**Background**

Households want floors kept free of dust, crumbs and hair between proper cleanings, including under beds and cabinets where an ordinary vacuum cleaner is seldom pushed. We need a low-priced robot vacuum cleaner for hard floors and short carpet. The maker is a household-appliance firm with its own moulding and assembly. It can call on the trade's usual suppliers of metalwork, plastics, rubber, textiles, electronics, motors and batteries.

**Goals**

- Clean in planned lanes at 0.2 m/s or more.
- Draw in 3.5 L/s of air with a clean filter.
- Sweep at least 5 mm beyond the body's sides, along walls.
- Run 0.9 hours at full suction on a charge, drawing 16 W at 7.4 V.
- Hold 0.25 L of dirt, up to 0.2 kg, and be emptied without tools or turning the machine over.
- Cross square sills of 10 mm.
- Notice a knock of 5 N on its front, and stop at stairs.

**Constraints**

- Volume: 60,000 a year.
- It must pass under furniture 85 mm above the floor.
- The body may measure 360 mm at most in plan, and must turn round in a passage 400 mm wide. Soft, flexible parts don't count in either.
- Mass: 2.2 kg at most, empty.
- It charges from a 12 V adapter with a 5.5 x 2.1 mm plug, or on an existing dock. The dock has an infrared beacon and two upward contacts, 56 mm apart and 52 mm in from the robot's nose.
- The battery must be cut off for shipping and storage, and be replaceable with a screwdriver.
- Use is indoors and dry, with hair and grit on the floor. Nobody is meant to stand on it.

## Design

**What the floor asks**

With 0.2 kg of dirt the robot weighs about 2.1 kg, or 20.6 N. If the two driven wheels bore all of it, at a friction of 0.6, each could push 6.2 N before slipping. On a 60 mm tyre that is 0.19 N m. Steady driving needs much less, so I rate each wheel at 0.12 N m (4 N of thrust) with a peak of 0.3 N m.

**A disc that can turn where it stands**

The body is a disc of 315 mm, with the wheels 10 mm behind its middle. The bumper's nose lies 172 mm from the turning point, so the robot sweeps a circle of 344 mm. A square front reaches corners better, but at the same width it would sweep 2 x √(172² + 157.5²) = 466 mm and jam in the 400 mm passage.

A scanning turret would give the best map. One of about 20 mm on the 70 mm top makes 90 mm, which is too high. An inertial sensor and wheel encoders keep the lanes instead. A low pod, 75.6 mm above the floor, holds the receiver for the dock's beacon.

**Suction without a roller**

A driven roller helps on carpet, but a third brush motor of some 5 W would cut the run to 18.5 Wh / 21 W = 0.88 h, which is short of the 0.9 h asked for. Two side brushes sweep dirt inward to a plain mouth of 55 x 7.6 mm. There 3.5 L/s enters at 8.4 m/s. The duct narrows from 500 to 360 mm² below its outlet, so the air rises at 7 to 10 m/s and carries the dirt into the bin.

The bin stands in the middle under a lid and lifts straight out. Its front leans 6 degrees, as does the duct's back. The duct's 5 mm foam seal is squeezed by about 1.5 mm when the bin is seated, and is free after some 14 mm of lift. A pleated filter, a bought 10 W blower and an exhaust hood with a foam filter follow behind.

**A gearbox that is also the suspension**

A motor on the wheel's axis would reach inward to 51 mm from the centreline. That would narrow the 140 mm bin to about 92 mm and its room from 0.29 to 0.19 L. So three equal spur stages run forward in a line, each with 13 and 50 teeth of module 0.6. They give 56.9 to 1 and put the motor 56.7 mm ahead of the axle.

The gear case swings about the motor's axis. It is the suspension arm, and the motor's lead moves only a few millimetres. Over 22 degrees the wheel drops 21 mm.

At 0.12 N m and 70 percent efficiency the motor gives 3.0 mN m, or 1.6 W at 5,000 rpm; a 3 W size 370 does this. At the 0.3 N m peak the last gear carries 0.3 / 0.015 = 20 N. With a form factor of 0.3, its pinion's teeth see 20 / (4.4 x 0.6 x 0.3) = 25 MPa, where acetal yields at some 60 MPa; rated torque gives 10 MPa.

A tension spring of 6.4 N pulls a horn 26.5 mm above the pivot, which is 3.0 N at the tyre. At full drop about 2.6 N remains. Rated thrust adds 4 x 30 / 56.7 = 2.1 N, so a wheel that carries more than 5.1 N keeps its arm on the upper stop. A much stronger spring would lift the body whenever the robot pulls.

**Getting over a sill**

The belly is 12 mm up, but the nozzle must lie at 6 mm to pick up dirt. Its front is a 20-degree ramp. The caster's roller has a radius of 8 mm and cannot roll onto a 10 mm edge by itself, so the fork's cheeks run forward and up as skids. The brush hubs are dishes whose rims run in grooves of the belly, so an edge slides under them.

**Brushes, knocks and stairs**

Each brush has a radius of 77 mm and a small 310 motor on two stages of 10 and 56 teeth, 31.4 to 1, for 150 rpm. Its rated 0.025 N m gives 0.32 N at the tips. That is enough to move crumbs, as one of 1 g weighs 0.01 N, and a current shunt stops a jammed brush.

The bumper slides 3.5 mm on two posts. Its lugs stand 0.3 mm from two microswitches with 0.8 mm of pretravel, so it trips at 1.1 mm. The force is two switches at 1 N and two springs at about 0.6 N, or 3.2 N. Foam buffers then take most of the blow.

Infrared floor sensors sit in the nose and both sides. The front one looks 34 mm ahead of the trailing caster's roller, which leaves 0.12 s to stop at full speed.

**Materials and tools for 60,000 a year**

This volume pays for moulds. The shells, white top, carriers and wheel gear cases are ABS: stiff, accurate and good-looking. Gears are acetal, and brush cases and wheel hubs nylon. Most outer walls draft 1 degree, and faces on which mould halves shut lean 3 degrees. Snap barbs and tyre keys have windows beside them, so these moulds need no slides there.

The special pins are cold headed, the charging pads stamped and the seals die-cut. A lap joint centres the two shells; their eight screws have play, because two large mouldings scatter. Motors, blower, battery, switches, latch, jack, bushes and plain pins are bought.

**Power and wires**

Two 18650 cells give 7.4 V and 2,500 mAh. A rocker switch in the plus lead cuts them off. The main board lies flat, partly over the battery, with most of its sockets near the edges, and a plug fits only sockets with its own pin-out. The jack and fan leads pass between the bin well and the wheel carriers. The top's two leads have loops, so it can lie upside down ahead of the nose while they are plugged in.

**Building and mending it**

Wheel arms, brush drives, sensors, caster and fan are built first. They go into the chassis mostly from above, followed by the bumper, jack and main board. The finished top is plugged in, turned over and screwed on from below. Battery and brushes go on last. The battery sits behind a cover with two screws, and each brush is held by one.

**Check against the brief**

- Height: met, 75.6 mm.
- Plan size: met, 319.5 mm over the bumper.
- Turning: met, 344 mm.
- Mass: estimated at 1.9 kg; to be tested.
- Speed: met, π x 60 mm x 88 rpm = 0.28 m/s.
- Lanes: to be tested.
- Air flow: to be tested.
- Wall sweep: met, 7.5 mm beyond each side.
- Run time: to be tested. 18.5 Wh at 16 W gives 1.16 h, and at the 2.4 A for which the supply is laid out it is still 2.5 / 2.4 = 1.04 h, where cells of 2,000 mAh would last only 0.83 h. That draw would also be 17.8 W, above the 16 W asked for, so it must be measured; if it proves true, the blower, which takes 1.4 A of it, must give way to a thriftier one.
- Dirt: met in room, about 0.29 L ahead of the filter; how much of it fills before dirt blocks the inlet is to be tested. The 0.2 kg is counted in the wheel loads.
- Emptying: met, by lid and handle.
- Sills: missed by the sum, and to be tested. By a friction of 0.6 alone, two wheels that meet an edge together climb only 30 x (1 - cos 31°) = 4.3 mm; for 10 mm their tread blocks must hook over the edge. The tyres need wider and deeper cross grooves, since plain grip would take a friction of tan 48.2° = 1.12; their size must be found on a test sill, and may cost some quietness on hard floors.
- Knocks: met head-on at the bumper, with 3.2 N. Its band spans only 23.5 to 33.5 mm above the floor, so the target is missed for an edge that hangs higher or an object that ends lower: these touch the fixed body, and no switch trips. The bumper must become a skirt from the belly's height to the pod's top, with an infrared window for the dock's beacon and notches to clear its sprung contacts, on guides that don't jam when it is hit high up. Both shells and the pod must then be set back behind it, and a push of 5 N at its upper and lower edges is to be tested. A slanting knock at the bumper's ends needs more travel, about 1.7 of the 2.4 mm by which it stands proud there; to be tested.
- Stairs: to be tested, above all on a slanting approach. No sensor looks down behind the wheels, so the robot may back up only over floor that it has just crossed.
- Adapter and dock: met in plug size, 5.5 x 2.1 mm, and contact positions, 2 x 28 = 56 mm apart and 162 - 110 = 52 mm in from the nose; homing is to be tested.
- Battery cut-off and replacement: met, by the rocker switch, and by two cover screws and a plug.
- Hair and grit: to be tested. Labyrinths at the wheels and felt at the brushes guard the gears, but the caster's roller runs bare on its pin; how to free it of hair must be worked out.
- Short carpet: to be tested, in pick-up without a roller and in drag.
- Low price: not shown; moulds and parts must first be costed.

Some weak spots stay open. A person's 400 N on one wheel would put 400 x 8.1 / 4.89 = 663 MPa in its shaft, where this steps down to 3.7 mm at the hub, and bend it. Nobody is meant to stand there, but I must ask the buyer whether a stray step counts; if so, the shaft must be thicker. Nothing senses a missing bin or an open lid: switches at both must be added, to stop fan and wheels. The latch is pushed with 2 N, and I estimate that the robot tips onto its tail at 2.7 N, which is a thin margin. It must be measured, and a softer latch fitted if it falls short.

I haven't yet put the new tyres, bumper and switches into the model that follows. I hold back its release until all are in and the open tests above are passed.

design.py (build123d, millimetres) builds the pieces and their assembly, and ends with product, the parts list, where each made piece names the folder of its shop programs. Its other words: bodies: what moves as one, the first standing still; joins: how the copies of a body hold; joints: a tree, each at 0 in the pose drawn; stops: copies that meet at the end of a range; couples: gears, screws, belts and cables; followers: pushed along until they touch; rolls: how it runs on the floor; springs: their two ends; cables: drawn only; order: each copy with the way it comes from, and how far; show: about six seconds of the product at work; along: threaded on before the wire is fixed; bends: pressed aside as the other moves; limbs: a latch, tab or flap that bends as part of its piece; yearly: how many are made in a year; spec: the ratings, loads, sizes and flows of such a product; drives: what moves each axis; tools: tool points with their payload. Part 1 of 3:

FILE: design.py
"""Slim round robot vacuum with a front sensor pod. The nose points to -x; its left side is -y."""

from functools import cache
from math import acos, atan2, copysign, cos, degrees, hypot, pi, radians, sin, tan

from build123d import *


ADD, CUT, KEEP = Mode.ADD, Mode.SUBTRACT, Mode.INTERSECT
LEFT, RIGHT = SIDES = (-1, 1)
ORIGIN = [(0, 0)]


def pair(x, y):
    """A place on the left side, and its twin on the right."""
    return [(x, side * y) for side in SIDES]


# Moulding and screws
DRAFT, DEEP_DRAFT, PIN_DRAFT, SHUT_OFF = 1, 0.6, 0.55, 3  # the last for faces along which a mould's halves shut on each other
INSIDE_R, OUTSIDE_R, ROOT_R = 1, 3, 0.6  # where walls meet, and at the roots of ribs and bosses
LEAD_IN = 0.3
GATE_RELIEF, GATE_RELIEF_D, GATE_RELIEF_W = 0.7, 10, 5  # room for a gate's mark: depth, diameter at a sprue, width at an edge gate
PILOT = {2.2: 1.7, 2.6: 2.05, 3: 2.35}  # thread-forming screws
CLEAR = {2: 2.2, 2.2: 2.5, 2.5: 2.7, 2.6: 2.9, 3: 3.3}
BOSS = {2.2: 4.8, 2.6: 5.8, 3: 6.6}
PIN_D, PIN_TIGHT, PIN_SLIP, PIN_RUN = 2, 1.97, 2.04, 2.15
PCB = 1.6

# Body
BODY_R, BASE, SPLIT, TOP = 157.5, 12, 34, 70
WALL, BILGE_R, LAP = 2.5, 22, 2
FLOOR = BASE + WALL
SHOULDER_Z, CREASE_R, CREASE_Z = 51, 148.8, 68
DECK, DECK_TOP, DIP_X, DIP = 64.4, 66.6, 56, 0.9
PANEL_R, PANEL, PANEL_GAP, SEAM_X, SEAM = 142.8, 2.4, 0.8, -65, 0.5
PANEL_Z = TOP - PANEL
TOWERS = pair(-70, 57) + pair(-68, 120) + pair(66, 114) + pair(124, 48)
TOWER_SEAT, TOWER_TOP, TOWER_D = 50, 52, 10.4
TOWER_HOLE, TOWER_SOCKET = 3.6, BOSS[3] + 0.6  # ISO 273 coarse, and as much play round the boss: the lap joint centres the shells
DECK_RIBS = [(32, 69.5, 140), (62, 69.5, 128), (92, 60, 110)]  # y, from x, to x
PANEL_SCREWS, PANEL_FOOT = pair(-72, 88) + pair(-71, 47) + pair(-112, 50), 61.4

# Top: button, lamps, pod
BUTTON_X, BUTTON_D = -53.5, 17.4
LAMP_X, LAMP_PITCH, LAMP_D, LAMP_SEAT = -94, 24, 7.4, 0.4
LAMPS = [(LAMP_X, k * LAMP_PITCH) for k in (-1, 0, 1)]
KEY_BOARD_Z, KEY_SCREWS = 57.3, pair(-72, 11) + pair(-94, 12)
BUTTON_STROKE, BUTTON_PLAY, TACT_H = 0.3, 0.3, 4.3
TACT_TOP = KEY_BOARD_Z + PCB + TACT_H
POD_X, POD_R, POD_SEAT, POD_TOP, POD_WALL, POD_LEDGE = -145.8, 29.4, 60, 75.6, 1.8, 3.6
POD_SCREWS = pair(-138, 14.5)

# Lid, hinges and latch
HINGE_X, HINGE_Y, HINGE_Z, LID_SWING = -80, 72, 64, 95
HINGE_W, HINGE_T, HINGE_PIN_L, NECK_R, FOOT_X, FOOT_L, STOP_REACH = 18, 3.5, 28, 17, -62.5, 16, 13.2
LATCH_X, LATCH_Z, LATCH_W, LATCH_GRIP, LATCH_STROKE, LATCH_POP, STRIKE_T = 134, DECK_TOP - DIP, 8, 4, 1.5, 10, 0.46

# Charging jack, pads and main switch
JACK_ANGLE, JACK_Z, JACK_W, JACK_H, JACK_D = -32, 36.5, 13, 15, 9
JACK_FACE, JACK_FLANGE, JACK_BACK, JACK_LUGS = 157.2, 152, 142, pair(0, 2.5)
PADS, PAD_L, PAD_W, PAD_T, PAD_TAB = pair(-110, 28), 18, 15, 0.38, 4
ROCKER_AT, ROCKER_Z, ROCKER_L, ROCKER_W, ROCKER_PANEL, ROCKER_H, ROCKER_SWING, ROCKER_LUGS = (-41, 124.5), 18, 13.2, 8.6, 2, 14, 24, pair(0, 2.5)  # size KCD11

# Bumper
BUMPER_R, BUMPER_X, BUMPER_END, BUMPER_LOW, BUMPER_CROWN, BUMPER_TOP, BUMPER_T = 158.5, -3.5, -65, 23.5, 30, 33.5, 2
BUMPER_UNDER, BUMPER_TAIL = BUMPER_TOP - BUMPER_T, 14

# Its guides, springs, buffers and switches
BUMPER_STROKE, BUMPER_CHORD, BUMPER_PLATE_R, SET_BACK_R = 3.5, -121, 147.5, 151.3
BUFFER_ANGLE, BUFFER_Z, BUFFER_L, BUFFER_H, BUFFER_T = 15, 27.5, 20, 7, 6
GUIDES, GUIDE_D, STRIP_Z = pair(-128, 60), 5, 33.8
RETURN_X, RETURN_Y, RETURN_Z, RETURN_L, RETURN_D = -141, 27, 27.5, 16, 5
BUMP_SWITCHES, BUMP_SWITCH_Z, BUMP_GAP = pair(-133, 44), 23.6, 0.3
SWITCH_L, SWITCH_W, SWITCH_T, SWITCH_NOSE, SWITCH_STROKE, SWITCH_BORE = 7.4, 13.3, 5.4, 3.6, 3.3, 4.7
SWITCH_HOLES, SWITCH_LUGS = pair(5.4, 4.15), 4.2

# Floor sensors: one in each side lug, one sunk in the nose (place, height of the windows)
LUG_X, LUG_Y, LUG_Z, LUG_L, LUG_W, LUG_BLEND = -20.5, 142.5, 9, 28.5, 13, 2
LUGS = [(Location((LUG_X, -LUG_Y), 0), LUG_Z), (Location((LUG_X, LUG_Y), 180), LUG_Z)]
SENSORS = [*LUGS, (Location((-139, 0), -90), BASE + 1.6)]

# Their holders tilt lamp and receiver, so that the two axes cross at the floor
HOLDER_L, HOLDER_W, HOLDER_H, HOLDER_SEAT, SNOUT_L, SNOUT_W, BAFFLE, WINDOW_T = 15, 8.2, 14, 2, 13.2, 6.8, 1.4, 1
OPTIC_D, OPTIC_L, OPTIC_FLANGE, OPTIC_TILT, OPTIC_TIP, OPTIC_LEGS = 3, 4.3, 1, 15, (2.9, 0, 2.6), 2.54
OPTIC_X = OPTIC_TIP[0] + (OPTIC_L + OPTIC_FLANGE) * sin(radians(OPTIC_TILT))
SENSOR_SCREWS, SENSOR_EYES = [(-10.2, 0), (10.2, 0)], [(-OPTIC_X, 0), (OPTIC_X, 0)]
WINDOWS = [(side * (SNOUT_L + BAFFLE) / 4, 0) for side in SIDES]

# Wheel drive; its sizes run outboard from the gear case's inner face
AXLE_X, TYRE_D, TYRE_W, CASE_Y, ARM_SWING = 10, 60, 16, 87, 22
AXLE_Z = TYRE_D / 2
MODULE, PINION_TEETH, WHEEL_TEETH, SHIFT, BACKLASH = 0.6, 13, 50, 0.3, 0.12
STAGE = MODULE * (PINION_TEETH + WHEEL_TEETH) / 2
ARM = 3 * STAGE
PIVOT_X = AXLE_X - ARM
CASE_R, CASE_NOSE_R, CASE_WALL, CASE_SPLIT, CASE_W = 18.4, 16, 2, 16, 20
CASE_SCREWS = pair(-ARM - 9.8, 7.2) + [(20, 0)]
GEAR_PINS = [(-2 * STAGE, 0), (-STAGE, 0)]
GEAR_Z, GEAR_W, CLUSTER_L, OUTPUT_W, END_PLAY = (3, 7.6, 12.2), 4, 9, 4.6, 0.15
MOTOR_D, MOTOR_L, MOTOR_SCREWS, MOTOR_TAP, MOTOR_PAD, ENCODER_SOCKET, COLLAR_D = 24.4, 30.8, pair(0, 8.5), 3.2, 2.4, 8.6, 28
BUSH_D, BUSH_L, BUSH_Z, SHAFT_D, SHAFT_SEAT, SHAFT_END = 7, 6, (1, 17), 3.95, 3.87, 38
PIVOT_D, PIVOT_L, PIVOT_Z = 4, 10, 15
HUB_Z, HUB_D, HUB_BORE, HUB_NOSE, HUB_FLANGE, HUB_KEYS, TREAD_BLOCKS, TYRE_STRETCH = 23.1, 50, 3.6, 1.3, 1.2, 6, 20, 0.6
TYRE_KEY_W, TYRE_KEY_Z, TYRE_LEDGE = 6, 5.4, 4
HORN_R, HORN_T, HORN_EYE = 30, 3.2, (4, 27)
POCKET = [(-64.5, 86), (44, 86), (44, 129), (-27, 129), (-27, 108), (-64.5, 108)]
CARRIER_ROOF, CARRIER_TOP, HOOD_OVER_WHEEL, CARRIER_EARS = AXLE_Z + 22, 64.2, 118.7, [(-56.5, 115.5), (-22, 78.5), (51.5, 97)]
SPRING_Y, SPRING_D, ANCHOR_X, ANCHOR_Z = 101.8, 6, 38, AXLE_Z + 26.9
DROP_SWITCH, DROP_SWITCH_Z = (PIVOT_X + HORN_T / 2 + 1.6, 91.4), CARRIER_ROOF + 1.5

# Caster
CASTER_X, TRAIL, ROLLER_D, ROLLER_W, FORK_R, FORK_ROOF, FORK_TOP, SOCKET_TOP = -110, 5, 16, 12, 16, 19, 22, 32
STEM_D, STEM_SEAT, ROLLER_SEAT, FORK_RIM, SKID_Z, SKID_ANGLE, WELL_ROOF = 3.95, 17.6, 1.94, BASE + 0.5, 3.5, 39, 25

# Side brushes; the gear train runs along the case's x
BRUSHES, BRUSH_TURN, BRUSH_PHASE, BRUSH_R = pair(-88, 88), 117, 28, 77
BRUSH_MODULE, BRUSH_PINION, BRUSH_WHEEL, BRUSH_SHIFT, BRUSH_GEAR_W = 0.5, 10, 56, 0.4, 3
BRUSH_STAGE = BRUSH_MODULE * (BRUSH_PINION + BRUSH_WHEEL) / 2
BRUSH_CASE_R, BRUSH_WALL, BRUSH_SPLIT, BRUSH_GEAR_Z, BRUSH_EARS = 17, 1.6, 25, 16.8, pair(8.25, 21.5)
BRUSH_MOTOR_L, BRUSH_MOTOR_SCREWS, BRUSH_MOTOR_LUGS, BRUSH_HEX = 18, pair(0, 8), pair(0, 9), 5
HUB_LOW, BRUSH_SEAT, HEX_Z, HUB_TOP, DISH_FLAT, DISH_R, DISH_RIM = 4.5, 6.2, 8, 11, 9.5, 18, BASE + 0.6
TUFT_D, TUFT_ROOT, TUFT_Z, TUFT_TILT, TUFT_MOUTH, TUFT_FAN = 3, 4.2, 8.2, 10, 9.6, 20

# Battery and main board
BATTERY_X, BATTERY_L, BATTERY_W, BATTERY_ROOF, BATTERY_COVER_T = -66.5, 70, 39, 35, 1.6
BATTERY_SCREWS, NICHE_L, NICHE_W, NICHE_Y, INLINE_Y, INLINE_Z = pair(BATTERY_X, 41.5), 16.4, 20, 40.2, 46.5, 33.4
NICHE_X = BATTERY_X - (BATTERY_W + 0.6 - NICHE_L) / 2
BOARD_X, BOARD_L, BOARD_W, BOARD_Z, BOARD_SCREWS = -88, 72, 90, 42, pair(-110, 40) + pair(-58, 39.5)

# The main board's sockets (x, y, turn, pins, JST series); a plug fits only sockets of its own pin-out
SOCKETS = {"battery": (-81, 32, 180, 5, "XH"), "pads": (-84, -32.5, 0, 2, "XH"), "jack": (-57, -28, 90, 2, "XH"), "fan": (-56.5, 28, 90, 4, "PH"),
           "front floor": (-119.5, -15, 90, 3, "PH"), "pod": (-119.5, -4, 90, 3, "ZH"), "button board": (-84, -19, 90, 6, "PH")}
for use, x, *kind in (("wheel", -69.5, 5, "PH"), ("drop", -80.5, 2, "PH"), ("floor", -89.5, 3, "PH"), ("brush", -98.5, 2, "ZH"), ("bump", -119, 2, "PH")):
    SOCKETS |= {f"left {use}": (x, -40.5, 0, *kind), f"right {use}": (x, 40.5, 180, *kind)}
ZH_PITCH, PH_PITCH, XH_PITCH, WIRE_PITCH = 1.5, 2, 2.5, 3.6
HOUSINGS = {"XH": (XH_PITCH, 4.1, 0.52, 7.1), "PH": (PH_PITCH, 3, 0.55, 5.7), "ZH": (ZH_PITCH, 2, 0.45, 4.3)}  # pitch, width, offset from the pins, depth
KEY_LEAD_X, POD_LEAD_X, SENSOR_LEAD = -82, -132, 7
GAP_Y, GAP_Z = 78.5, 41  # the way between the bin well and the carriers
WIRE_FORKS, SOUND_HOLES = pair(-5, GAP_Y) + pair(50, GAP_Y), [(-94.5, -20 - 4 * k) for k in range(4)]

# Air path
MOUTH_X, MOUTH_L, MOUTH_W, MOUTH_Z, LIP_X, LIP_W = -18.1, 7.6, 55, 6, -10.6, 76
FRAME_X, FRAME_L, FRAME_W, FRAME_TOP, FRAME_SEAT, FRAME_RAMP = -23.5, 38, 92, BASE + 0.6, BASE - 1.6, 20
INTAKE_SCREWS = pair(-22, 37.5)
DUCT_FRONT, DUCT_BACK, DUCT_W, DUCT_TOP, INLET_W, INLET_H, INLET_Z, SEAL_T = -24.6, -14.3, 60, 51, 44, 11, 39, 5
BIN_X, BIN_L, BIN_W, BIN_R, BIN_Z, BIN_RIM, BIN_WALL, BIN_GAP = 26.5, 79, 140, 6, 17, 60, 1.8, 2.3
BIN_WEDGE, BIN_PLAY, BIN_KEY, BIN_KEY_H = 6, 0.2, [(12, -BIN_W / 2)], 12
BIN_FRONT, BIN_BACK, BIN_FLOOR = BIN_X - BIN_L / 2, BIN_X + BIN_L / 2, BIN_Z + BIN_WALL
GRIP_X, GRIP_L, GRIP_W, GRIP_DEPTH = 6, 27, 30, 8
CATCH_L, CATCH_Z, FILTER_X, FILTER_T, FILTER_W, FILTER_H, FILTER_BORDER, STRAINER_T = 28, 46, 48.2, 12, 100, 40, 4, 2.6
FLAP_PEGS, FLAP_PEG_Z, HANDLE_R, HANDLE_Z, HANDLE_D = (-18, 0, 18), 54, 32, 64.4, 4.4
FAN_Z, FAN_X, SCROLL_L, FAN_NECK_D, MOUNT_D, MOUNT_L, SPOUT_Z, SPOUT_H = 39.5, 78.6, 18, 28, 36, 9.8, 16.5, 15
CRADLES, STRAP_Y, STRAP_W = (FAN_X - 4.6, FAN_X + SCROLL_L + 4.6), 24, 5
SPOUT_X, SPOUT_END, GUARD_PITCH = FAN_X + SCROLL_L / 2, 31.2, 6
HOOD_X, HOOD_Y, HOOD_NECK, HOOD_SHOULDER, HOOD_TOP, HOOD_WALL = FAN_X - 6, SPOUT_END + 2.7, 43.4, 56, 38, 1.8
HOOD_SCREWS, FOAM_Y, FOAM_T = [(82, 62), (82, 104), (120, 64)], 45, 6
VENTS, VENT_START, VENT_PITCH, VENT_R, VENT_L, VENT_W = 17, 25.5, 2, 148, 12, 3


# Features that recur

def lean(height, draft=DRAFT):
    """How far a drafted wall leans over that height."""
    return abs(height) * tan(radians(draft))


def polar(r, angle, about=(0, 0)):
    return about[0] + r * cos(radians(angle)), about[1] + r * sin(radians(angle))


def row(count, pitch):
    return [(k - (count - 1) / 2) * pitch for k in range(count)]


def placed(points, x, y, turn):
    """Points of a feature that stands at x, y and is turned."""
    return [polar(hypot(u, v), degrees(atan2(v, u)) + turn, (x, y)) for u, v in points]


def footed(solid, r):
    """A rib or boss that stands on z = 0, with a fillet round its root."""
    with BuildPart() as part:
        Box(4 * BODY_R, 4 * BODY_R, 1, align=(Align.CENTER, Align.CENTER, Align.MAX))
        add(solid)
        fillet([edge for face in part.faces() for wire in face.inner_wires() for edge in wire.edges()], r)
        split(bisect_by=Plane.XY)
    return part.part


def blend(r):
    """Rounds the corner in which the last feature meets the piece."""
    fillet(edges(Select.NEW), r)


def draw(sketch, root, tip, mode=ADD, draft=DRAFT, edge=0, foot=0):
    """Extrudes a sketch from the height root to the height tip; it narrows toward the tip. edge: the radius round its tip; foot: that round its root."""
    solid = extrude(sketch, amount=abs(tip - root), dir=(0, 0, 1), taper=draft, mode=Mode.PRIVATE)
    if edge:
        solid = solid.fillet(edge, solid.edges().group_by(Axis.Z)[-1])
    if foot:
        solid = footed(solid, foot)
    add(Pos(Z=root) * (solid if tip > root else solid.mirror(Plane.XY)), mode=mode)


def rounded(length, width, r=0, at=(0, 0)):
    with BuildSketch() as sketch:
        with Locations(at):
            RectangleRounded(length, width, r) if r else Rectangle(length, width)
    return sketch.sketch


def block(places, length, width, root, tip, mode=ADD, r=0, draft=DRAFT, edge=0, foot=0):
    """Ribs, pads or pockets, length by width at the root."""
    with Locations(*places):
        draw(rounded(length, width, r), root, tip, mode, draft, edge, foot)


def post(places, d, root, tip, mode=ADD, draft=DRAFT):
    """Round bosses or pockets, d across at the tip."""
    radii = (d / 2 + lean(tip - root, draft), d / 2)
    with Locations(*[(x, y, (root + tip) / 2) for x, y in places]):
        if draft:
            Cone(*(radii if tip > root else radii[::-1]), abs(tip - root), mode=mode)
        else:
            Cylinder(d / 2, abs(tip - root), mode=mode)


def cup(places, d, root, tip, mode=ADD, draft=DRAFT, edge=0, foot=0):
    """Round bosses or pockets, d across at the tip, with rounded edges."""
    with BuildSketch() as outline:
        Circle(d / 2 + lean(tip - root, draft))
    with Locations(*places):
        draw(outline.sketch, root, tip, mode, draft, edge, foot)


def turn(points, mode=ADD, arc=360):
    """Revolves a section of (r, z) about z. A point in a list of its own is the middle of an arc."""
    with BuildSketch(Plane.XZ) as section:
        with BuildLine():
            for before, point, after in zip(points[-1:] + points, points, points[1:] + points):
                if isinstance(point, list):
                    ThreePointArc(before, point[0], after)
                elif not isinstance(after, list):
                    Line(point, after)
        make_face()
    add(revolve(section.sketch, Axis.Z, arc, mode=Mode.PRIVATE), mode=mode)


def bore(places, d, mouth, end, lead=LEAD_IN, draft=0):
    """Holes with a lead-in at the mouth; with draft, d is their mean size."""
    way, taper = 1 if end > mouth else -1, lean(abs(end - mouth) - lead, draft) / 2
    with BuildPart() as pin:
        turn([(0, mouth), (d / 2 + taper + lead, mouth), (d / 2 + taper, mouth + way * lead), (d / 2 - taper, end), (0, end)])
    with Locations(*places):
        add(pin.part, mode=CUT)


def hole(places, d, start, end):
    post(places, d, start, end, CUT, 0)


def screw_boss(places, screw, root, tip, depth=10, foot=0):
    """Bosses for thread-forming screws."""
    if foot:
        cup(places, BOSS[screw], root, tip, draft=DEEP_DRAFT, foot=foot)
    else:
        post(places, BOSS[screw], root, tip, draft=DEEP_DRAFT)
    bore(places, PILOT[screw], tip, tip + copysign(depth, root - tip), draft=PIN_DRAFT)


def rod(centre, axis, d, length, mode=ADD):
    """A cylinder that lies along "x" or "y"."""
    with Locations(centre):
        Cylinder(d / 2, length, rotation=(0, 90, 0) if axis == "x" else (90, 0, 0), mode=mode)


def prism(points, width, mode=ADD):
    """Extrudes a section of (x, z) to both sides along y."""
    with BuildSketch(Plane.XZ) as section:
        Polygon(*points, align=None)
    extrude(section.sketch, amount=width / 2, both=True, mode=mode)


def lobes(circles, grow=0):
    """The outline round circles (x, y, r), which are listed anticlockwise."""
    circles = [(x, y, r + grow) for x, y, r in circles]
    sides = list(zip(circles, circles[1:] + circles[:1]))
    normals = [degrees(atan2(b[1] - a[1], b[0] - a[0]) - acos((a[2] - b[2]) / hypot(b[0] - a[0], b[1] - a[1]))) for a, b in sides]
    with BuildSketch() as sketch:
        with BuildLine():
            for (a, b), before, normal in zip(sides, normals[-1:] + normals, normals):
                CenterArc(a[:2], a[2], before, (normal - before) % 360)
                Line(polar(a[2], normal, a), polar(b[2], normal, b))
        make_face()
    return sketch.sketch


@cache
def gear_outline(module, teeth, shift):
    """Involute teeth of 20 degrees; the first points along x."""
    pitch, pressure = module * teeth / 2, radians(20)
    base, tip, root = pitch * cos(pressure), pitch + module * min(1 + shift, 1.25), pitch - module * (1.25 - shift)
    thick = module * (pi / 2 + 2 * shift * tan(pressure)) - BACKLASH / 2
    involute = lambda r: tan(acos(base / r)) - acos(base / r)
    half = lambda r: degrees(thick / (2 * pitch) + involute(pitch) - involute(max(r, base)))
    low = max(root, base)
    with BuildLine() as tooth:
        for hand in SIDES:
            ThreePointArc(*[polar(r, hand * half(r)) for r in (low, (low + tip) / 2, tip)])
            if low > root:
                Line(polar(root, hand * half(low)), polar(low, hand * half(low)))
        Line(polar(tip, -half(tip)), polar(tip, half(tip)))
        Line(polar(root, half(low)), polar(root, 360 / teeth - half(low)))
    with BuildSketch() as sketch:
        make_face([edge.rotate(Axis.Z, k * 360 / teeth) for k in range(teeth) for edge in tooth.edges()])
    return sketch.sketch


def meshed(turn_of_driver, driver_teeth, teeth, bearing):
    """The turn of a gear that meshes with a driver, from which it lies at that bearing."""
    return bearing + 180 - (180 - (bearing - turn_of_driver) * driver_teeth) / teeth


# Chassis

def bowl(inset, top=SPLIT):
    """The chassis' section, that far in from its outside."""
    centre, r = (BODY_R - BILGE_R, SPLIT), BILGE_R - inset
    rim = [(BODY_R - inset, top), (0, top)] if top > SPLIT else [(0, SPLIT)]
    return [(0, BASE + inset), polar(r, -90, centre), [polar(r, -45, centre)], (BODY_R - inset, SPLIT), *rim]


def pocket_outline(side, grow):
    """The plan of a wheel pocket, that far out from its inside."""
    with BuildSketch() as sketch:
        Polygon(*[(x, side * y) for x, y in POCKET[::side]], align=None)
        if grow:
            offset(amount=grow, kind=Kind.INTERSECTION)
        fillet(sketch.vertices(), 2 + grow)
    return sketch.sketch


def wheel_openings(mode):
    for side in SIDES:
        draw(pocket_outline(side, lean(AXLE_Z - BASE + 1, DEEP_DRAFT)), BASE - 1, AXLE_Z, mode, DEEP_DRAFT)


def pivot_seats(side, mode=CUT):
    rod((PIVOT_X, side * (CASE_Y - 2), AXLE_Z), "y", COLLAR_D + 0.15, 6, mode)
    rod((PIVOT_X, side * (CASE_Y + CASE_W + 2), AXLE_Z), "y", PIVOT_D + 0.12, 6.4, mode)


def sensor_pockets(grow, mode=ADD):
    for place, low in SENSORS:
        with Locations(place):
            block(ORIGIN, LUG_L - 4 + 2 * grow, LUG_W - 4 + 2 * grow, low + HOLDER_H, low + HOLDER_SEAT - grow, mode, 2 + grow)


def vent_slots(mode):
    """The exhaust leaves through the bilge, outward and to the rear."""
    with PolarLocations(VENT_R, VENTS, VENT_START, VENTS * VENT_PITCH):
        block(ORIGIN, VENT_L, VENT_W, BASE, SPLIT - 4, mode, 1, DEEP_DRAFT)


def rocker_well(grow, mode):
    block([ROCKER_AT], ROCKER_W + 4.4 + 2 * grow, ROCKER_L + 4.2 + 2 * grow, BASE + grow, ROCKER_Z + grow, mode, 1.5 + grow)


def frame_outline(grow):
    return rounded(FRAME_L + 2 * grow, FRAME_W + 2 * grow, 4 + grow, (FRAME_X, 0))


def battery_room(mode, edge=0):
    block([(BATTERY_X, 0)], BATTERY_W + 0.6, BATTERY_L + 0.6, BASE - 1, BATTERY_ROOF, mode, 3, DEEP_DRAFT, edge)
    block([(NICHE_X, NICHE_Y)], NICHE_L, NICHE_W, BASE - 1, BATTERY_ROOF + 2, mode, 1, DEEP_DRAFT)  # for the pack's connector


def bumper_gap(mode):
    block([(BUMPER_END + BUMPER_STROKE + 1.2 - BODY_R, 0)], 2 * BODY_R, 3 * BODY_R, SPLIT + 6, BUMPER_LOW - 0.5, mode, draft=SHUT_OFF)


def jack_notch(end, mode):
    """The half of the jack's window that runs from the shells' joint to that height."""
    root = SPLIT + (3 if end < SPLIT else -3)
    with Locations(Rot(Z=JACK_ANGLE)):
        block([(BODY_R - 1, 0)], 8, JACK_W + 0.15 + 2 * lean(end - root, SHUT_OFF), root, end, mode, draft=SHUT_OFF)  # its sides lean


def battery_cover_outline(grow):
    with BuildSketch() as sketch:
        with Locations((BATTERY_X, 0)):
            RectangleRounded(BATTERY_W + 4 + 2 * grow, BATTERY_L + 4 + 2 * grow, 4 + grow)
            SlotCenterToCenter(2 * BATTERY_SCREWS[1][1], 9 + 2 * grow, rotation=90)
        add(rounded(NICHE_L + 3.4 + 2 * grow, NICHE_W + 3 + 2 * grow, 3 + grow, (NICHE_X, NICHE_Y)))
    return sketch.sketch


def brush_ears():
    return [ear for side, at in zip(SIDES, BRUSHES) for ear in placed(BRUSH_EARS, *at, -side * BRUSH_TURN)]


def switch_screws(*switches):
    return [screw for at in switches for screw in placed(SWITCH_HOLES, *at, 0)]


CARRIER_SCREWS = [(x, side * y) for side in SIDES for x, y in CARRIER_EARS]
STRAP_SCREWS = [at for x in CRADLES for at in pair(x, STRAP_Y)]
PAD_SLOTS = [(x + end * (PAD_L / 2 + 0.2), y) for x, y in PADS for end in SIDES]


def make_chassis():
    caster = [(CASTER_X, 0)]
    channels = pair(RETURN_X + RETURN_L / 2 + 2, RETURN_Y)
    with BuildPart() as lug:
        draw(rounded(LUG_L, LUG_W, 4), 13, 0, draft=2)
        fillet(lug.edges().group_by(Axis.Z)[0], 3)
    with BuildPart() as part:
        # Bowl with its sensor lugs and lap joint, and the set-back wall behind the bumper
        turn(bowl(0))
        post(ORIGIN, 2 * BODY_R - 2.8, SPLIT, SPLIT + LAP, draft=0)
        with Locations(*[place * Pos(Z=low) for place, low in LUGS]):
            add(lug.part)
        fillet([edge for edge in part.edges(Select.NEW) if edge.bounding_box().max.Z > BASE + 0.01], LUG_BLEND)
        turn(bowl(WALL, SPLIT + LAP), CUT)
        bumper_gap(CUT)
        jack_notch(JACK_Z - JACK_H / 2 - 0.1, CUT)
        with BuildPart():
            turn([(SET_BACK_R - 2, 19.5), (SET_BACK_R + 0.3, 19.5), (SET_BACK_R, BUMPER_UNDER - 0.2), (SET_BACK_R - 1.8, BUMPER_UNDER - 0.2)])
            block([(BUMPER_END + BUMPER_STROKE - BODY_R, 0)], 2 * BODY_R, 3 * BODY_R, FLOOR, SPLIT, KEEP)
        fillet(part.edges(Select.NEW).filter_by(lambda edge: edge.length > BODY_R).sort_by(Axis.Z)[0], OUTSIDE_R)
        place, low = SENSORS[-1]
        with Locations(place):
            block(ORIGIN, LUG_L - 3, LUG_W - 3.6, FLOOR - 0.2, low + HOLDER_SEAT, r=2, draft=0)
        with BuildPart(mode=CUT):
            sensor_pockets(0)
            post(BRUSHES, 2 * BRUSH_CASE_R + 0.2, FLOOR + 3, FLOOR)
            for place, low in SENSORS:
                with Locations(place):
                    block(ORIGIN, SNOUT_L + 0.4, SNOUT_W + 0.4, low - 2, low + HOLDER_SEAT, r=1, draft=DEEP_DRAFT)

        # Bosses for the brush drives and the exhaust hood
        with BuildPart():
            screw_boss(brush_ears(), 2.6, FLOOR - 0.2, BRUSH_SPLIT - BRUSH_WALL, 8)
            screw_boss(HOOD_SCREWS, 2.6, FLOOR - 0.2, HOOD_TOP - HOOD_WALL)
            turn(bowl(1, HOOD_TOP), KEEP)
        blend(ROOT_R)

        # Wheel pockets, battery pocket, wells of caster and main switch, and screw towers
        with BuildPart():
            for side in SIDES:
                draw(pocket_outline(side, 2.2), FLOOR - 1, AXLE_Z, draft=DEEP_DRAFT)
            cup(caster, 2 * FORK_R + 6, FLOOR - 1, WELL_ROOF, edge=OUTSIDE_R)
            rocker_well(ROCKER_PANEL, ADD)
            post(TOWERS, TOWER_D, FLOOR - 0.4, TOWER_TOP + 1, draft=DEEP_DRAFT)
            bore(TOWERS, TOWER_SOCKET, TOWER_TOP + 1, TOWER_TOP)
        blend(INSIDE_R)
        with BuildPart():
            draw(battery_cover_outline(1.4), FLOOR - 1, FLOOR + 1.5, draft=0)
            block([(BATTERY_X, 0)], BATTERY_W + 4.6, BATTERY_L + 4.6, FLOOR + 1.5, BATTERY_ROOF + 2, r=5, draft=DEEP_DRAFT, edge=OUTSIDE_R, foot=ROOT_R)
            block([(NICHE_X, NICHE_Y)], NICHE_L + 4, NICHE_W + 4, FLOOR + 1.5, BATTERY_ROOF + 2, r=2, draft=DEEP_DRAFT, foot=ROOT_R)
            post(BATTERY_SCREWS, BOSS[2.6], FLOOR, 24)
            cup(caster, 7.5, WELL_ROOF, SOCKET_TOP, foot=INSIDE_R)
            block(pair(PIVOT_X, CASE_Y + CASE_W + 5), 2, 5, FLOOR, AXLE_Z, draft=DEEP_DRAFT)  # they keep the pivot pins in

        # The underside: their openings, the suction mouth, exhaust slots, sound holes, seats of the pads and grooves for the brushes' rims
        with BuildPart(mode=CUT):
            wheel_openings(ADD)
            for side in SIDES:
                pivot_seats(side, ADD)
            battery_room(ADD, INSIDE_R)
            rocker_well(0, ADD)
            block([ROCKER_AT], ROCKER_W + 0.2, ROCKER_L + 0.2, ROCKER_Z, ROCKER_Z + ROCKER_PANEL, draft=0)
            vent_slots(ADD)
            draw(battery_cover_outline(0.2), BASE, BASE + BATTERY_COVER_T, draft=0)
            block([(BATTERY_X + BATTERY_W / 2 + 2, 0)], 2 * GATE_RELIEF, GATE_RELIEF_W, BASE, BASE + BATTERY_COVER_T, r=0.4, draft=0)  # room for the gate's mark on the cover
            cup(caster, 2 * FORK_R + 2, BASE, WELL_ROOF - 2, edge=INSIDE_R)
            post(caster, 7.5, WELL_ROOF - 2, FORK_TOP, CUT, 0)
            post(TOWERS, 6.8, BASE - 1, TOWER_SEAT, draft=DEEP_DRAFT)
            post(TOWERS, TOWER_HOLE, TOWER_SEAT, TOWER_TOP, draft=0)
        with BuildPart(mode=CUT):
            block(PADS, PAD_L + 2, PAD_W + 0.4, BASE, BASE + PAD_T, r=1, draft=0)
            block(PAD_SLOTS, 1.2, PAD_TAB + 0.3, BASE, FLOOR, draft=0)
            draw(frame_outline(0.2), BASE, FRAME_TOP, draft=0)
            block([(MOUTH_X, 0)], MOUTH_L + 2.8, MOUTH_W + 2.8, BASE, FLOOR, r=2.4, draft=0)
            post(BRUSHES, 2 * DISH_R + 1.6, BASE, DISH_RIM + 0.5, draft=0)
            hole(BRUSHES, 2 * DISH_R - 7, BASE, DISH_RIM + 0.5)
            post(BRUSHES, 9.9, BASE, FLOOR, draft=0)
            post(INTAKE_SCREWS, CLEAR[2.6], BASE, FLOOR, draft=0)
            post(SOUND_HOLES, 2.2, BASE, FLOOR, draft=0)
        bore(caster, STEM_D + 0.19, FORK_TOP, SOCKET_TOP, draft=PIN_DRAFT)
        bore(BATTERY_SCREWS, PILOT[2.6], BASE + BATTERY_COVER_T, 22.5, draft=PIN_DRAFT)

        # Bumper guides, each tied to the set-back wall by a web; spring channels and switch seats
        with BuildPart():
            block([(x - 1.2, y) for x, y in GUIDES], 16.4, 2, FLOOR - 1, BUMPER_UNDER - 1.5, draft=DEEP_DRAFT)
            turn(bowl(1), KEEP)
            hole(GUIDES, 6, BASE, SPLIT)
        with BuildPart():
            post(GUIDES, 8, FLOOR - 0.5, BUMPER_UNDER - 0.1)
            post(GUIDES, GUIDE_D, BUMPER_UNDER - 0.1, STRIP_Z, draft=0)
            bore(GUIDES, PILOT[2.6], STRIP_Z, STRIP_Z - 10, draft=PIN_DRAFT)
            block([(x, y + side * 3.75) for x, y in channels for side in SIDES], RETURN_L, 1.8, FLOOR - 0.5, BUMPER_UNDER - 0.3, draft=DEEP_DRAFT)
            block(pair(RETURN_X + RETURN_L + 0.95, RETURN_Y), 2.2, 8, FLOOR - 0.5, BUMPER_UNDER - 0.6, draft=DEEP_DRAFT)
            block(pair(RETURN_X + RETURN_L / 2 + 3, RETURN_Y), RETURN_L - 4, 1.5, FLOOR - 0.5, RETURN_Z - RETURN_D / 2 - 0.1, draft=DEEP_DRAFT)
            screw_boss(switch_screws(*BUMP_SWITCHES), 2.2, FLOOR - 0.5, BUMP_SWITCH_Z, 8)

        # Cradles of fan and jack, forks for the wires, and floor ribs
        with BuildPart():
            block([(x, 0) for x in CRADLES], 2.4, 2 * STRAP_Y - 4, FLOOR, FAN_Z, draft=DEEP_DRAFT, foot=ROOT_R)
            rod((FAN_X + SCROLL_L / 2, 0, FAN_Z), "x", MOUNT_D - 0.8, 40, CUT)
            screw_boss(STRAP_SCREWS, 2.6, FLOOR, FAN_Z, foot=ROOT_R)
            with Locations(Rot(Z=JACK_ANGLE)):
                block([(JACK_FLANGE - 1.3, 0)], 2.4, 18, 20.2, JACK_Z, draft=DEEP_DRAFT)
                block([(JACK_BACK - 5.9, 0)], 12, 2, FLOOR, JACK_Z + 1.5, draft=DEEP_DRAFT)  # it takes the plug's push, and stands between the jack's lugs
                rod((JACK_FLANGE - 1.5, 0, JACK_Z), "x", JACK_D + 3, 3.2, CUT)
            block(WIRE_FORKS, 2, 7, FLOOR, GAP_Z + 4, draft=DEEP_DRAFT)
            block(WIRE_FORKS, 3, 1.6, GAP_Z + 4, GAP_Z - 2.6, CUT)
            block([(x, -66) for x in (76, 91, 106)], 1.8, 58, FLOOR, FLOOR + 8, foot=ROOT_R)
            block([(91, y) for y in (-46, -66, -86)], 30, 1.8, FLOOR, FLOOR + 7.5, foot=ROOT_R)
            block([(x, 0) for x in (114, 128)], 1.8, 60, FLOOR, FLOOR + 7, foot=ROOT_R)

        # Screw bosses
        with BuildPart():
            for place, low in SENSORS:
                with Locations(place):
                    screw_boss(SENSOR_SCREWS, 2.2, low + HOLDER_SEAT, low + HOLDER_H, 8)
            screw_boss(CARRIER_SCREWS, 3, FLOOR, AXLE_Z + 1, foot=ROOT_R)
            screw_boss(BOARD_SCREWS, 2.6, FLOOR, BOARD_Z, foot=ROOT_R)

        # The tall bosses are cored from below
        with BuildPart(mode=CUT):
            for places, tip in ((CARRIER_SCREWS, AXLE_Z + 1), (GUIDES, STRIP_Z), (HOOD_SCREWS, HOOD_TOP - HOOD_WALL), (STRAP_SCREWS, FAN_Z), (BOARD_SCREWS, BOARD_Z)):
                post(places, 3, BASE, tip - 12, draft=DEEP_DRAFT)
    return part.part


def make_battery_cover():
    with BuildPart() as part:
        draw(battery_cover_outline(0), 0, BATTERY_COVER_T, draft=0)
        block([(BATTERY_X, y) for y in (-22, 0, 22)], BATTERY_W - 2, 1.2, BATTERY_COVER_T, BATTERY_COVER_T + 1.9, draft=0)
        hole(BATTERY_SCREWS, CLEAR[2.6], 0, BATTERY_COVER_T)
    return part.part


def make_charging_pad():
    """A plate whose two tabs pass through the floor and are folded over inside."""
    t, high = PAD_T, WALL + PAD_T
    with BuildPart() as part:
        draw(rounded(PAD_L - 2, PAD_W, 1), 0, t, draft=0)
        with BuildSketch(Plane.XZ) as tabs:
            RectangleRounded(PAD_L, high, 2 * t, align=(Align.CENTER, Align.MIN))
            with Locations((0, t)):
                RectangleRounded(PAD_L - 2 * t, high - 2 * t, t, align=(Align.CENTER, Align.MIN), mode=CUT)
            with Locations((0, high)):
                Rectangle(PAD_L - 7, 2, mode=CUT)
        extrude(amount=PAD_TAB / 2, both=True)
    return part.part


def make_sensor_window():
    with BuildPart() as part:
        draw(rounded((SNOUT_L - BAFFLE) / 2 - 0.1, SNOUT_W, 0.8), 0, WINDOW_T, draft=0)
    return part.part


OPTIC_PLACE = Location(OPTIC_TIP, (0, OPTIC_TILT, 0))


def optic_wells(mode):
    """The room of lamp and of receiver, down to the slanted seat of its flange."""
    length = (HOLDER_L - BAFFLE) / 2 - 1.2
    with BuildPart() as well:
        block([((BAFFLE + length) / 2, 0)], length, HOLDER_W - 2.8, HOLDER_H, HOLDER_SEAT, r=0.5, draft=DEEP_DRAFT)
        with Locations(OPTIC_PLACE * Pos(Z=OPTIC_L)):
            Box(HOLDER_L, HOLDER_L, HOLDER_H, align=(Align.CENTER, Align.CENTER, Align.MIN), mode=KEEP)
    with PolarLocations(0, 2):
        add(well.part, mode=mode)


def make_sensor_holder():
    """Black, so that no light passes from lamp to receiver; its baffle runs down between the two windows."""
    with BuildPart() as part:
        block(ORIGIN, HOLDER_L, HOLDER_W, HOLDER_H, HOLDER_SEAT, r=1, draft=DEEP_DRAFT)
        block(ORIGIN, SNOUT_L, SNOUT_W, HOLDER_SEAT, WINDOW_T, r=1, draft=0)
        block(ORIGIN, BAFFLE, SNOUT_W, WINDOW_T, 0, draft=0)
        block([(side * (OPTIC_TIP[0] + 0.5), 0) for side in SIDES], 4.6, OPTIC_D + 0.3, WINDOW_T, HOLDER_H - 4, CUT, 0.5, DEEP_DRAFT)
        optic_wells(CUT)
    return part.part


# Upper shell, top and pod

def bin_well(grow):
    """The well with the room for the bin's catches, that far out from its inside."""
    with BuildPart() as well:
        block([(BIN_X, 0)], BIN_L + 2 * (BIN_GAP + grow), BIN_W + 2 * (BIN_GAP + grow), DECK_TOP, BIN_Z - grow, r=BIN_R + BIN_GAP + grow, edge=INSIDE_R + grow)
        block(pair(BIN_X, BIN_W / 2 - 2), CATCH_L + 4 + 2 * grow, 14 + 2 * grow, DECK_TOP, CATCH_Z - 5 - grow, r=3 + grow, edge=INSIDE_R + grow)
    return well.part


def well_windows(mode):
    """The openings for duct and fan."""
    block([(DUCT_BACK - 2, 0)], 13.2, DUCT_W + 6.6, BIN_Z - 3, DUCT_TOP + 1, mode, draft=SHUT_OFF)
    block([(BIN_BACK + 3, 0)], 12.2, MOUNT_D + 6, BIN_Z - 3, FAN_Z + MOUNT_D / 2 + 1, mode, draft=SHUT_OFF)


def bin_body(inset):
    """The bin, that far in from its outside. Its front is a wedge: the seals are squeezed only as it comes down on its seat."""
    sections = []
    for z in (BIN_Z + inset, BIN_RIM):
        front, back = BIN_FRONT + lean(BIN_RIM - z, BIN_WEDGE) + inset, BIN_BACK - lean(BIN_RIM - z) - inset
        sections.append(Pos(Z=z) * rounded(back - front, BIN_W - 2 * (lean(BIN_RIM - z) + inset), BIN_R - inset, ((front + back) / 2, 0)))
    with BuildPart() as body:
        loft(sections, ruled=True)
    return body.part


def deck_openings(mode):
    """The slots that the hinge arms swing through, and the latch's socket."""
    block(pair((HINGE_X - 5 + FOOT_X + FOOT_L + 2) / 2, HINGE_Y), FOOT_X + FOOT_L + 7.4 - HINGE_X, HINGE_W + 1, DECK_TOP, HINGE_Z - 4, mode, draft=SHUT_OFF)
    block([(LATCH_X, 0)], LATCH_W + 2, LATCH_W + 6, DECK_TOP, LATCH_Z - 1, mode, draft=0)
    block([(LATCH_X, 0)], LATCH_W + 0.2, LATCH_W + 4.2, LATCH_Z - 1, LATCH_Z - LATCH_GRIP, mode, draft=0)


def deck_dip(start, r, z):
    """The deck's rear lies lower, so that the lid can be pushed down onto its latch."""
    with BuildPart() as dip:
        post(ORIGIN, 2 * r, z, z - DIP, draft=0)
        block([(start + BODY_R, 0)], 2 * BODY_R, 2 * BODY_R, z, z - DIP, KEEP, draft=0)
    return dip.part


def make_upper_shell():
    shoulder = [(BODY_R - 0.3, SHOULDER_Z), [(155, 60.5)], (CREASE_R, CREASE_Z)]
    rim = [(CREASE_R - 0.8, CREASE_Z), [(CREASE_R - 2.2, TOP - 0.55)], (PANEL_R + 1.7, TOP), (PANEL_R + PANEL_GAP + 0.1, TOP)]
    troughs = pair(HINGE_X, HINGE_Y)
    with BuildPart() as room:
        turn([(0, SPLIT), (BODY_R - 1.2, SPLIT), (BODY_R - 1.2, SPLIT + LAP + 0.2), (BODY_R - WALL, SPLIT + LAP + 0.2), (BODY_R - WALL - 0.3, SHOULDER_Z),
              [(152.6, 59.5)], (146.8, DECK + 2), (145.6, DECK + 2), (145.3, DECK), (0, DECK)])
        post([(POD_X, 0)], 2 * POD_R + 4.6, TOP, POD_SEAT - 2.2, CUT)
        add(deck_dip(DIP_X - 2.2, 145.3, DECK), mode=CUT)
    with BuildPart() as part:
        # Rim, deck, the pod's seat and the jack's window
        turn([(0, SPLIT), (BODY_R, SPLIT), *shoulder, *rim, (PANEL_R + PANEL_GAP, DECK_TOP), (0, DECK_TOP)])
        add(room.part, mode=CUT)
        post([(POD_X, 0)], 2 * POD_R + 0.2, TOP + 1, POD_SEAT, CUT)
        block([(POD_X + POD_R, 0)], 2 * (GATE_RELIEF + lean(DECK_TOP - POD_SEAT)), GATE_RELIEF_W, DECK_TOP, POD_SEAT, CUT, 0.4)  # room for the gate's mark on the pod
        block([(POD_SCREWS[0][0], 0)], 17, 18, POD_SEAT, POD_SEAT - 2.2, CUT, 2, 0)
        hole(POD_SCREWS, CLEAR[2.6], POD_SEAT, POD_SEAT - 2.2)
        jack_notch(JACK_Z + JACK_H / 2 + 0.1, CUT)

        # Bin well with room for the catches, guide ribs, the key that lets the bin in one way only, and the openings for duct and fan
        add(bin_well(2))
        fillet([edge for edge in part.edges(Select.NEW) if edge.length > 2 * DIP], ROOT_R)
        add(bin_well(0), mode=CUT)
        add(deck_dip(DIP_X, PANEL_R + PANEL_GAP, DECK_TOP), mode=CUT)
        with BuildPart():
            block(pair(0, BIN_W / 2 + 0.8) + pair(2 * BIN_X, BIN_W / 2 + 0.8), 1.6, 3.8, BIN_Z, BIN_Z + 14, draft=DEEP_DRAFT)
            block(pair(BIN_BACK + 0.8, 56), 3.8, 1.6, BIN_Z, BIN_Z + 14, draft=DEEP_DRAFT)
            block(pair(BIN_FRONT + 1, 56), 8, 2, BIN_Z, BIN_RIM - 4, draft=DEEP_DRAFT)
            add(bin_body(-BIN_PLAY), mode=CUT)
        block([(x, y + 1.5) for x, y in BIN_KEY], 1.8, 8, BIN_Z, BIN_Z + BIN_KEY_H, draft=DEEP_DRAFT)
        well_windows(CUT)
        post([(BIN_X, 0)], GATE_RELIEF_D, BIN_Z, BIN_Z - GATE_RELIEF, CUT, 30)  # room for the gate's mark under the bin

        # Hinge troughs and slots, latch socket, seats of the panel
        block(troughs, 7.4, HINGE_PIN_L + 4.4, DECK, HINGE_Z - 3.4, r=1)
        block(troughs, 3.15, HINGE_PIN_L + 0.4, DECK_TOP, HINGE_Z, CUT, draft=0)
        for x, y in troughs:
            rod((x, y, HINGE_Z), "y", 3.15, HINGE_PIN_L + 0.4, CUT)
        block([(LATCH_X, 0)], LATCH_W + 4.6, LATCH_W + 8.6, DECK, LATCH_Z - LATCH_GRIP, r=1.5)
        deck_openings(CUT)
        cup(PANEL_SCREWS, BOSS[2.6] + 3.8, DECK, PANEL_FOOT - 1.8, foot=ROOT_R)
        post(PANEL_SCREWS, BOSS[2.6] + 0.3, DECK_TOP, PANEL_FOOT, CUT)
        hole(PANEL_SCREWS, CLEAR[2.6], PANEL_FOOT, PANEL_FOOT - 1.8)

        # Button and lamps, bosses and ribs under the deck
        hole([(BUTTON_X, 0)], BUTTON_D + 0.5, DECK, DECK_TOP)
        hole(LAMPS, 3.9, DECK, DECK_TOP)
        screw_boss(KEY_SCREWS, 2.2, DECK, KEY_BOARD_Z + PCB, 6.1, ROOT_R)
        for x, y in TOWERS:
            screw_boss([(x, y)], 3, DECK - DIP * (x > DIP_X), TOWER_TOP, DECK - DIP - TOWER_TOP, ROOT_R)
        for y, start, end in DECK_RIBS:
            block(pair((start + end) / 2, y), end - start, 1.6, DECK - DIP, DECK - 8, draft=DEEP_DRAFT, foot=ROOT_R)
        block(pair(100, 62), 1.6, 60, DECK - DIP, DECK - 7.5, draft=DEEP_DRAFT, foot=ROOT_R)
        block(pair(-38, 34), 42, 1.4, DECK, DECK - 3, draft=0, foot=ROOT_R)
    return part.part


def top_plate(side):
    """The white top ahead of the seam (-1) or behind it (1)."""
    turn([(0, PANEL_Z), (PANEL_R, PANEL_Z), (PANEL_R, TOP - 0.4), (PANEL_R - 0.4, TOP), (0, TOP)])
    with Locations((SEAM_X + side * (SEAM / 2 + BODY_R), 0, TOP)):
        Box(2 * BODY_R, 2 * BODY_R, 10, mode=KEEP)


def make_front_panel():
    with BuildPart() as part:
        top_plate(-1)
        chamfer(part.edges().filter_by(Axis.Y).sort_by(Axis.Z)[-1], 0.3)
        hole([(POD_X, 0)], 2 * POD_R + 0.3, PANEL_Z, TOP)
        hole(LAMPS, LAMP_D + 0.2, PANEL_Z, TOP)
        # Seats of the lenses, bosses, feet, keepers of the hinge pins and the lid's stops
        hole(LAMPS, LAMP_D + 3.4, PANEL_Z, PANEL_Z + LAMP_SEAT)
        screw_boss(PANEL_SCREWS, 2.6, PANEL_Z, PANEL_FOOT, 6.8)
        block([(SEAM_X - 5, 0)], 1.3, 80, PANEL_Z, DECK_TOP, draft=0)
        block([(-106, 0)], 1.3, 84, PANEL_Z, DECK_TOP, draft=0)
        block([at for end in SIDES for at in pair(HINGE_X, HINGE_Y + end * (HINGE_PIN_L / 2 - 2.4))], 2.6, 1.4, PANEL_Z, HINGE_Z + 1.6, draft=0)
        block(pair(HINGE_X + STOP_REACH - 0.7, HINGE_Y), 1.4, HINGE_W - 2, PANEL_Z, HINGE_Z + HINGE_T / 2 + lean(STOP_REACH, LID_SWING - 90), draft=0)
    return part.part


def make_lid():
    with BuildPart() as part:
        top_plate(1)
        chamfer(part.edges().filter_by(Axis.Y).sort_by(Axis.Z)[0], 1.2)
        hole([(BUTTON_X, 0)], BUTTON_D + 0.7, PANEL_Z, TOP)
        # Nests for the hinge arms and the strike plate
        block(pair(FOOT_X + FOOT_L / 2 + 0.7, HINGE_Y), FOOT_L + 1.4, HINGE_W + 2.8, PANEL_Z, PANEL_Z - 0.6, draft=0)
        block(pair(FOOT_X + FOOT_L / 2 - 0.4, HINGE_Y), FOOT_L + 1, HINGE_W + 0.2, PANEL_Z, PANEL_Z - 0.6, CUT, draft=0)
        block([(LATCH_X, 0)], 10.3, 14.3, PANEL_Z, PANEL_Z + STRIKE_T, CUT, 1, 0)
    return part.part

def make_hinge_arm():
    """A gooseneck, drawn about its pin with x to the rear and y up."""
    up, foot, outer = PANEL_Z - HINGE_Z, FOOT_X - HINGE_X, NECK_R + HINGE_T
    with BuildSketch() as profile:
        Circle(outer)
        Circle(NECK_R, mode=CUT)
        with Locations((-HINGE_T / 2, up)):
            Rectangle(2 * outer, 2 * outer, align=(Align.MIN, Align.MAX), mode=KEEP)
        Rectangle(HINGE_T, NECK_R + 1, align=(Align.CENTER, Align.MAX))
        Circle(3.2)
        with Locations((foot + 0.5, up)):
            Rectangle(FOOT_L - 0.5, 2.6, align=(Align.MIN, Align.MAX))
    with BuildPart() as part:
        for side in SIDES:
            draw(profile.sketch, 0, side * HINGE_W / 2)
        for side in SIDES:
            bore(ORIGIN, 3.18, side * HINGE_W / 2, 0, draft=PIN_DRAFT)
    return part.part


def make_strike_plate():
    with BuildPart() as part:
        draw(rounded(10, 14, 1), 0, STRIKE_T, draft=0)
    return part.part


def pod_body(inset):
    """The pod about its own axis, cut off in front by the line of the rim."""
    r, foot, top = POD_R - inset, POD_R - POD_LEDGE - inset, POD_TOP - inset
    with BuildPart() as body:
        turn([(0, POD_SEAT), (r, POD_SEAT), (r - 0.2, TOP + 0.4 - inset), (foot, TOP + 0.9 - inset), (foot - 0.5, top - 1.6), [(foot - 1.1, top - 0.45)], (foot - 2.3, top), (0, top)])
        with Locations((-POD_X, 0)):
            turn([(0, POD_SEAT), (155.4 - inset, POD_SEAT), (152.7 - inset, top - 1.2), [(152.2 - inset, top - 0.3)], (151 - inset, top + 0.1), (0, top + 0.1)], KEEP)
    return body.part


def make_pod_cover():
    with BuildPart() as part:
        add(pod_body(0))
        add(pod_body(POD_WALL), mode=CUT)
        screw_boss([(x - POD_X, y) for x, y in POD_SCREWS], 2.6, POD_TOP - POD_WALL, POD_SEAT + PCB, 12.4)
    return part.part


def make_button():
    """Its stem stands on the switch, and its flange has play under the deck."""
    r, flange, low = BUTTON_D / 2, DECK - BUTTON_PLAY, DECK - BUTTON_PLAY - 1.2
    with BuildPart() as part:
        turn([(0, TOP), (r - 0.8, TOP), [(r - 0.3, TOP - 0.2)], (r - 0.1, TOP - 0.7), (r, flange), (r + 2, flange), (r + 2, low), (r - 1.4, low),
              (r - 1.6, TOP - 1.6), (1.5, TOP - 1.6), (1.4, TACT_TOP), (0, TACT_TOP)])
    return part.part


def make_lamp_lens():
    r = LAMP_D / 2
    with BuildPart() as part:
        turn([(0, TOP), (r - 0.3, TOP), (r, TOP - 0.3), (r, PANEL_Z + LAMP_SEAT), (r + 1.5, PANEL_Z + LAMP_SEAT), (r + 1.5, DECK_TOP), (1.8, DECK_TOP), (1.7, 61), (0, 61)])
    return part.part


def make_jack_insert():
    """Drawn along z, which points out of the body; z is the distance from the body's axis."""
    with BuildPart() as part:
        block(ORIGIN, JACK_H, 18, JACK_FLANGE, JACK_FLANGE + 1.6, r=1, draft=0)
        block(ORIGIN, JACK_H, JACK_W, JACK_FLANGE + 1.6, JACK_FACE, r=0.5)
        post(ORIGIN, JACK_D + 2.6, JACK_FLANGE, JACK_BACK + 4)
        bore(ORIGIN, JACK_D + 0.15, JACK_BACK + 4, JACK_FACE - 1.2, draft=PIN_DRAFT)
        bore(ORIGIN, 6.4, JACK_FACE, JACK_FACE - 1.2)
    return part.part


# Bumper

def make_bumper():
    """Drawn about the centre of its band, which lies ahead of the body's."""
    outer, inner, ahead = BUMPER_R, BUMPER_R - 3.2, -BUMPER_X
    with BuildPart() as part:
        turn([(0, BUMPER_TOP), (outer - 2.8, BUMPER_TOP), [(outer - 0.9, BUMPER_TOP - 1)], (outer, BUMPER_CROWN), [(outer - 0.6, BUMPER_CROWN - 3.4)], (outer - 1.8, BUMPER_LOW),
              (inner, BUMPER_LOW), (inner - 0.2, BUMPER_UNDER), (0, BUMPER_UNDER)])
        fillet(part.edges().filter_by(GeomType.CIRCLE).filter_by_position(Axis.Z, BUMPER_UNDER - 0.1, BUMPER_UNDER + 0.1), INSIDE_R)
        block([(BUMPER_END + ahead - BODY_R, 0)], 2 * BODY_R, 3 * BODY_R, BUMPER_LOW, SPLIT, KEEP)
        prism([(BUMPER_END + ahead - BUMPER_TAIL, BUMPER_LOW), (BUMPER_END + ahead, BUMPER_LOW), (BUMPER_END + ahead, BUMPER_CROWN - 3)], 3 * BODY_R, CUT)
        # The plate inside the body, with guide slots and the lugs for springs and switches
        with BuildSketch(Plane.XY.offset(BUMPER_UNDER)):
            Circle(BUMPER_PLATE_R)
            with Locations((BUMPER_CHORD + ahead, 0)):
                Rectangle(BODY_R, 2 * BODY_R, align=(Align.MIN, Align.CENTER), mode=KEEP)
                RectangleRounded(46, 40, 4)
            with Locations(*[(x + ahead - BUMPER_STROKE / 2, y) for x, y in GUIDES]):
                SlotOverall(GUIDE_D + BUMPER_STROKE, GUIDE_D + 0.4)
        extrude(amount=BUMPER_T, mode=CUT)
        block(pair(RETURN_X + ahead - 1.05, RETURN_Y), 2.2, 4.8, BUMPER_UNDER, RETURN_Z - 2.2)
        reach = BUMP_SWITCHES[0][0] - SWITCH_NOSE - BUMP_GAP
        block(pair(reach + ahead - 1, BUMP_SWITCHES[1][1]), 2.1, 6, BUMPER_UNDER, BUMP_SWITCH_Z + 1)
    return part.part


def make_bumper_strip():
    with BuildPart() as part:
        block(ORIGIN, 10, 2 * GUIDES[1][1] + 11, 0, 2, r=3, draft=0)
        block([(-4, 0), (4, 0)], 1.2, 2 * GUIDES[1][1] - 10, 2, 4, draft=0)
        hole(pair(0, GUIDES[1][1]), CLEAR[2.6], 0, 2)
    return part.part


def make_bumper_buffer():
    """It takes the blow once the switches have tripped, ahead of the guides' stops."""
    with BuildPart() as part:
        draw(rounded(BUFFER_H, BUFFER_L, 1), 0, BUFFER_T, draft=0)
    return part.part


def coil(d, wire, length):
    with BuildPart() as part:
        post(ORIGIN, d, 0, length, draft=0)
        hole(ORIGIN, d - 2 * wire, 0, length)
    return part.part


RETURN_WIRE, SPRING_WIRE = 0.35, 0.6


def make_bumper_spring():
    return coil(RETURN_D, RETURN_WIRE, RETURN_L)


# Wheel drive; the arm's pieces are drawn about the axle, with z outboard and y up

def case_outline(grow):
    return lobes([(CASE_SCREWS[2][0], 0, 5.4), (0, 0, CASE_R), (-2 * STAGE, 0, CASE_R), (-ARM, 0, CASE_NOSE_R), (-2 * STAGE, 0, CASE_R), (0, 0, CASE_R)], grow)


@cache
def make_left_gear_case():
    motor = [(-ARM, 0)]
    with BuildPart() as part:
        draw(case_outline(0), CASE_SPLIT, 0, edge=OUTSIDE_R)
        draw(case_outline(-CASE_WALL), CASE_SPLIT, CASE_WALL, CUT, edge=INSIDE_R)
        draw(case_outline(-1), CASE_SPLIT, CASE_SPLIT - 1.3, CUT, 0)
        block([(CASE_SCREWS[2][0] + 2, 0)], 4.2, 5.4, CASE_WALL, CASE_SPLIT - 1.3, draft=DEEP_DRAFT)
        screw_boss(CASE_SCREWS, 2.2, CASE_WALL, CASE_SPLIT, 7)
        # Motor seat; its collar is the inner pivot
        post(motor, COLLAR_D + 3, CASE_WALL, -0.75, draft=0)
        post(motor, COLLAR_D - 0.05, -0.75, -4, draft=DEEP_DRAFT)
        post(motor, MOTOR_D + 0.3, -4, 0, CUT)
        hole(motor, 6.5, 0, CASE_WALL)
        post(placed(MOTOR_SCREWS, -ARM, 0, 0), 5.4, CASE_WALL, MOTOR_PAD, draft=0)
        hole(placed(MOTOR_SCREWS, -ARM, 0, 0), CLEAR[2.5], 0, MOTOR_PAD)
        # Seats of the gear pins and the bush
        for pin, z in zip(GEAR_PINS, GEAR_Z):
            post([pin], 5, CASE_WALL, z - END_PLAY)
            bore([pin], PIN_SLIP, z - END_PLAY, 1)
        cup(ORIGIN, BUSH_D + 4, CASE_WALL, BUSH_Z[0] + BUSH_L, foot=ROOT_R)
        bore(ORIGIN, BUSH_D - 0.05, BUSH_Z[0] + BUSH_L, BUSH_Z[0], draft=PIN_DRAFT)
        # Horn with the spring's eye; it stands upright when the wheel hangs
        with Locations(Location((-ARM, 0), ARM_SWING)):
            block([(0, (HORN_R + 15) / 2)], HORN_T, HORN_R - 15, CASE_SPLIT, 0.5, draft=DEEP_DRAFT)
            block([(HORN_EYE[0] - 0.5, HORN_EYE[1] - 0.1)], 6.4, 5.8, CASE_SPLIT, CASE_SPLIT - 2.4, r=1.2, draft=0)
            hole([HORN_EYE], 2.2, CASE_SPLIT - 2.4, CASE_SPLIT)
    return part.part


def make_right_gear_case():
    with BuildPart() as part:
        mirror(make_left_gear_case(), Plane.XZ)
    return part.part
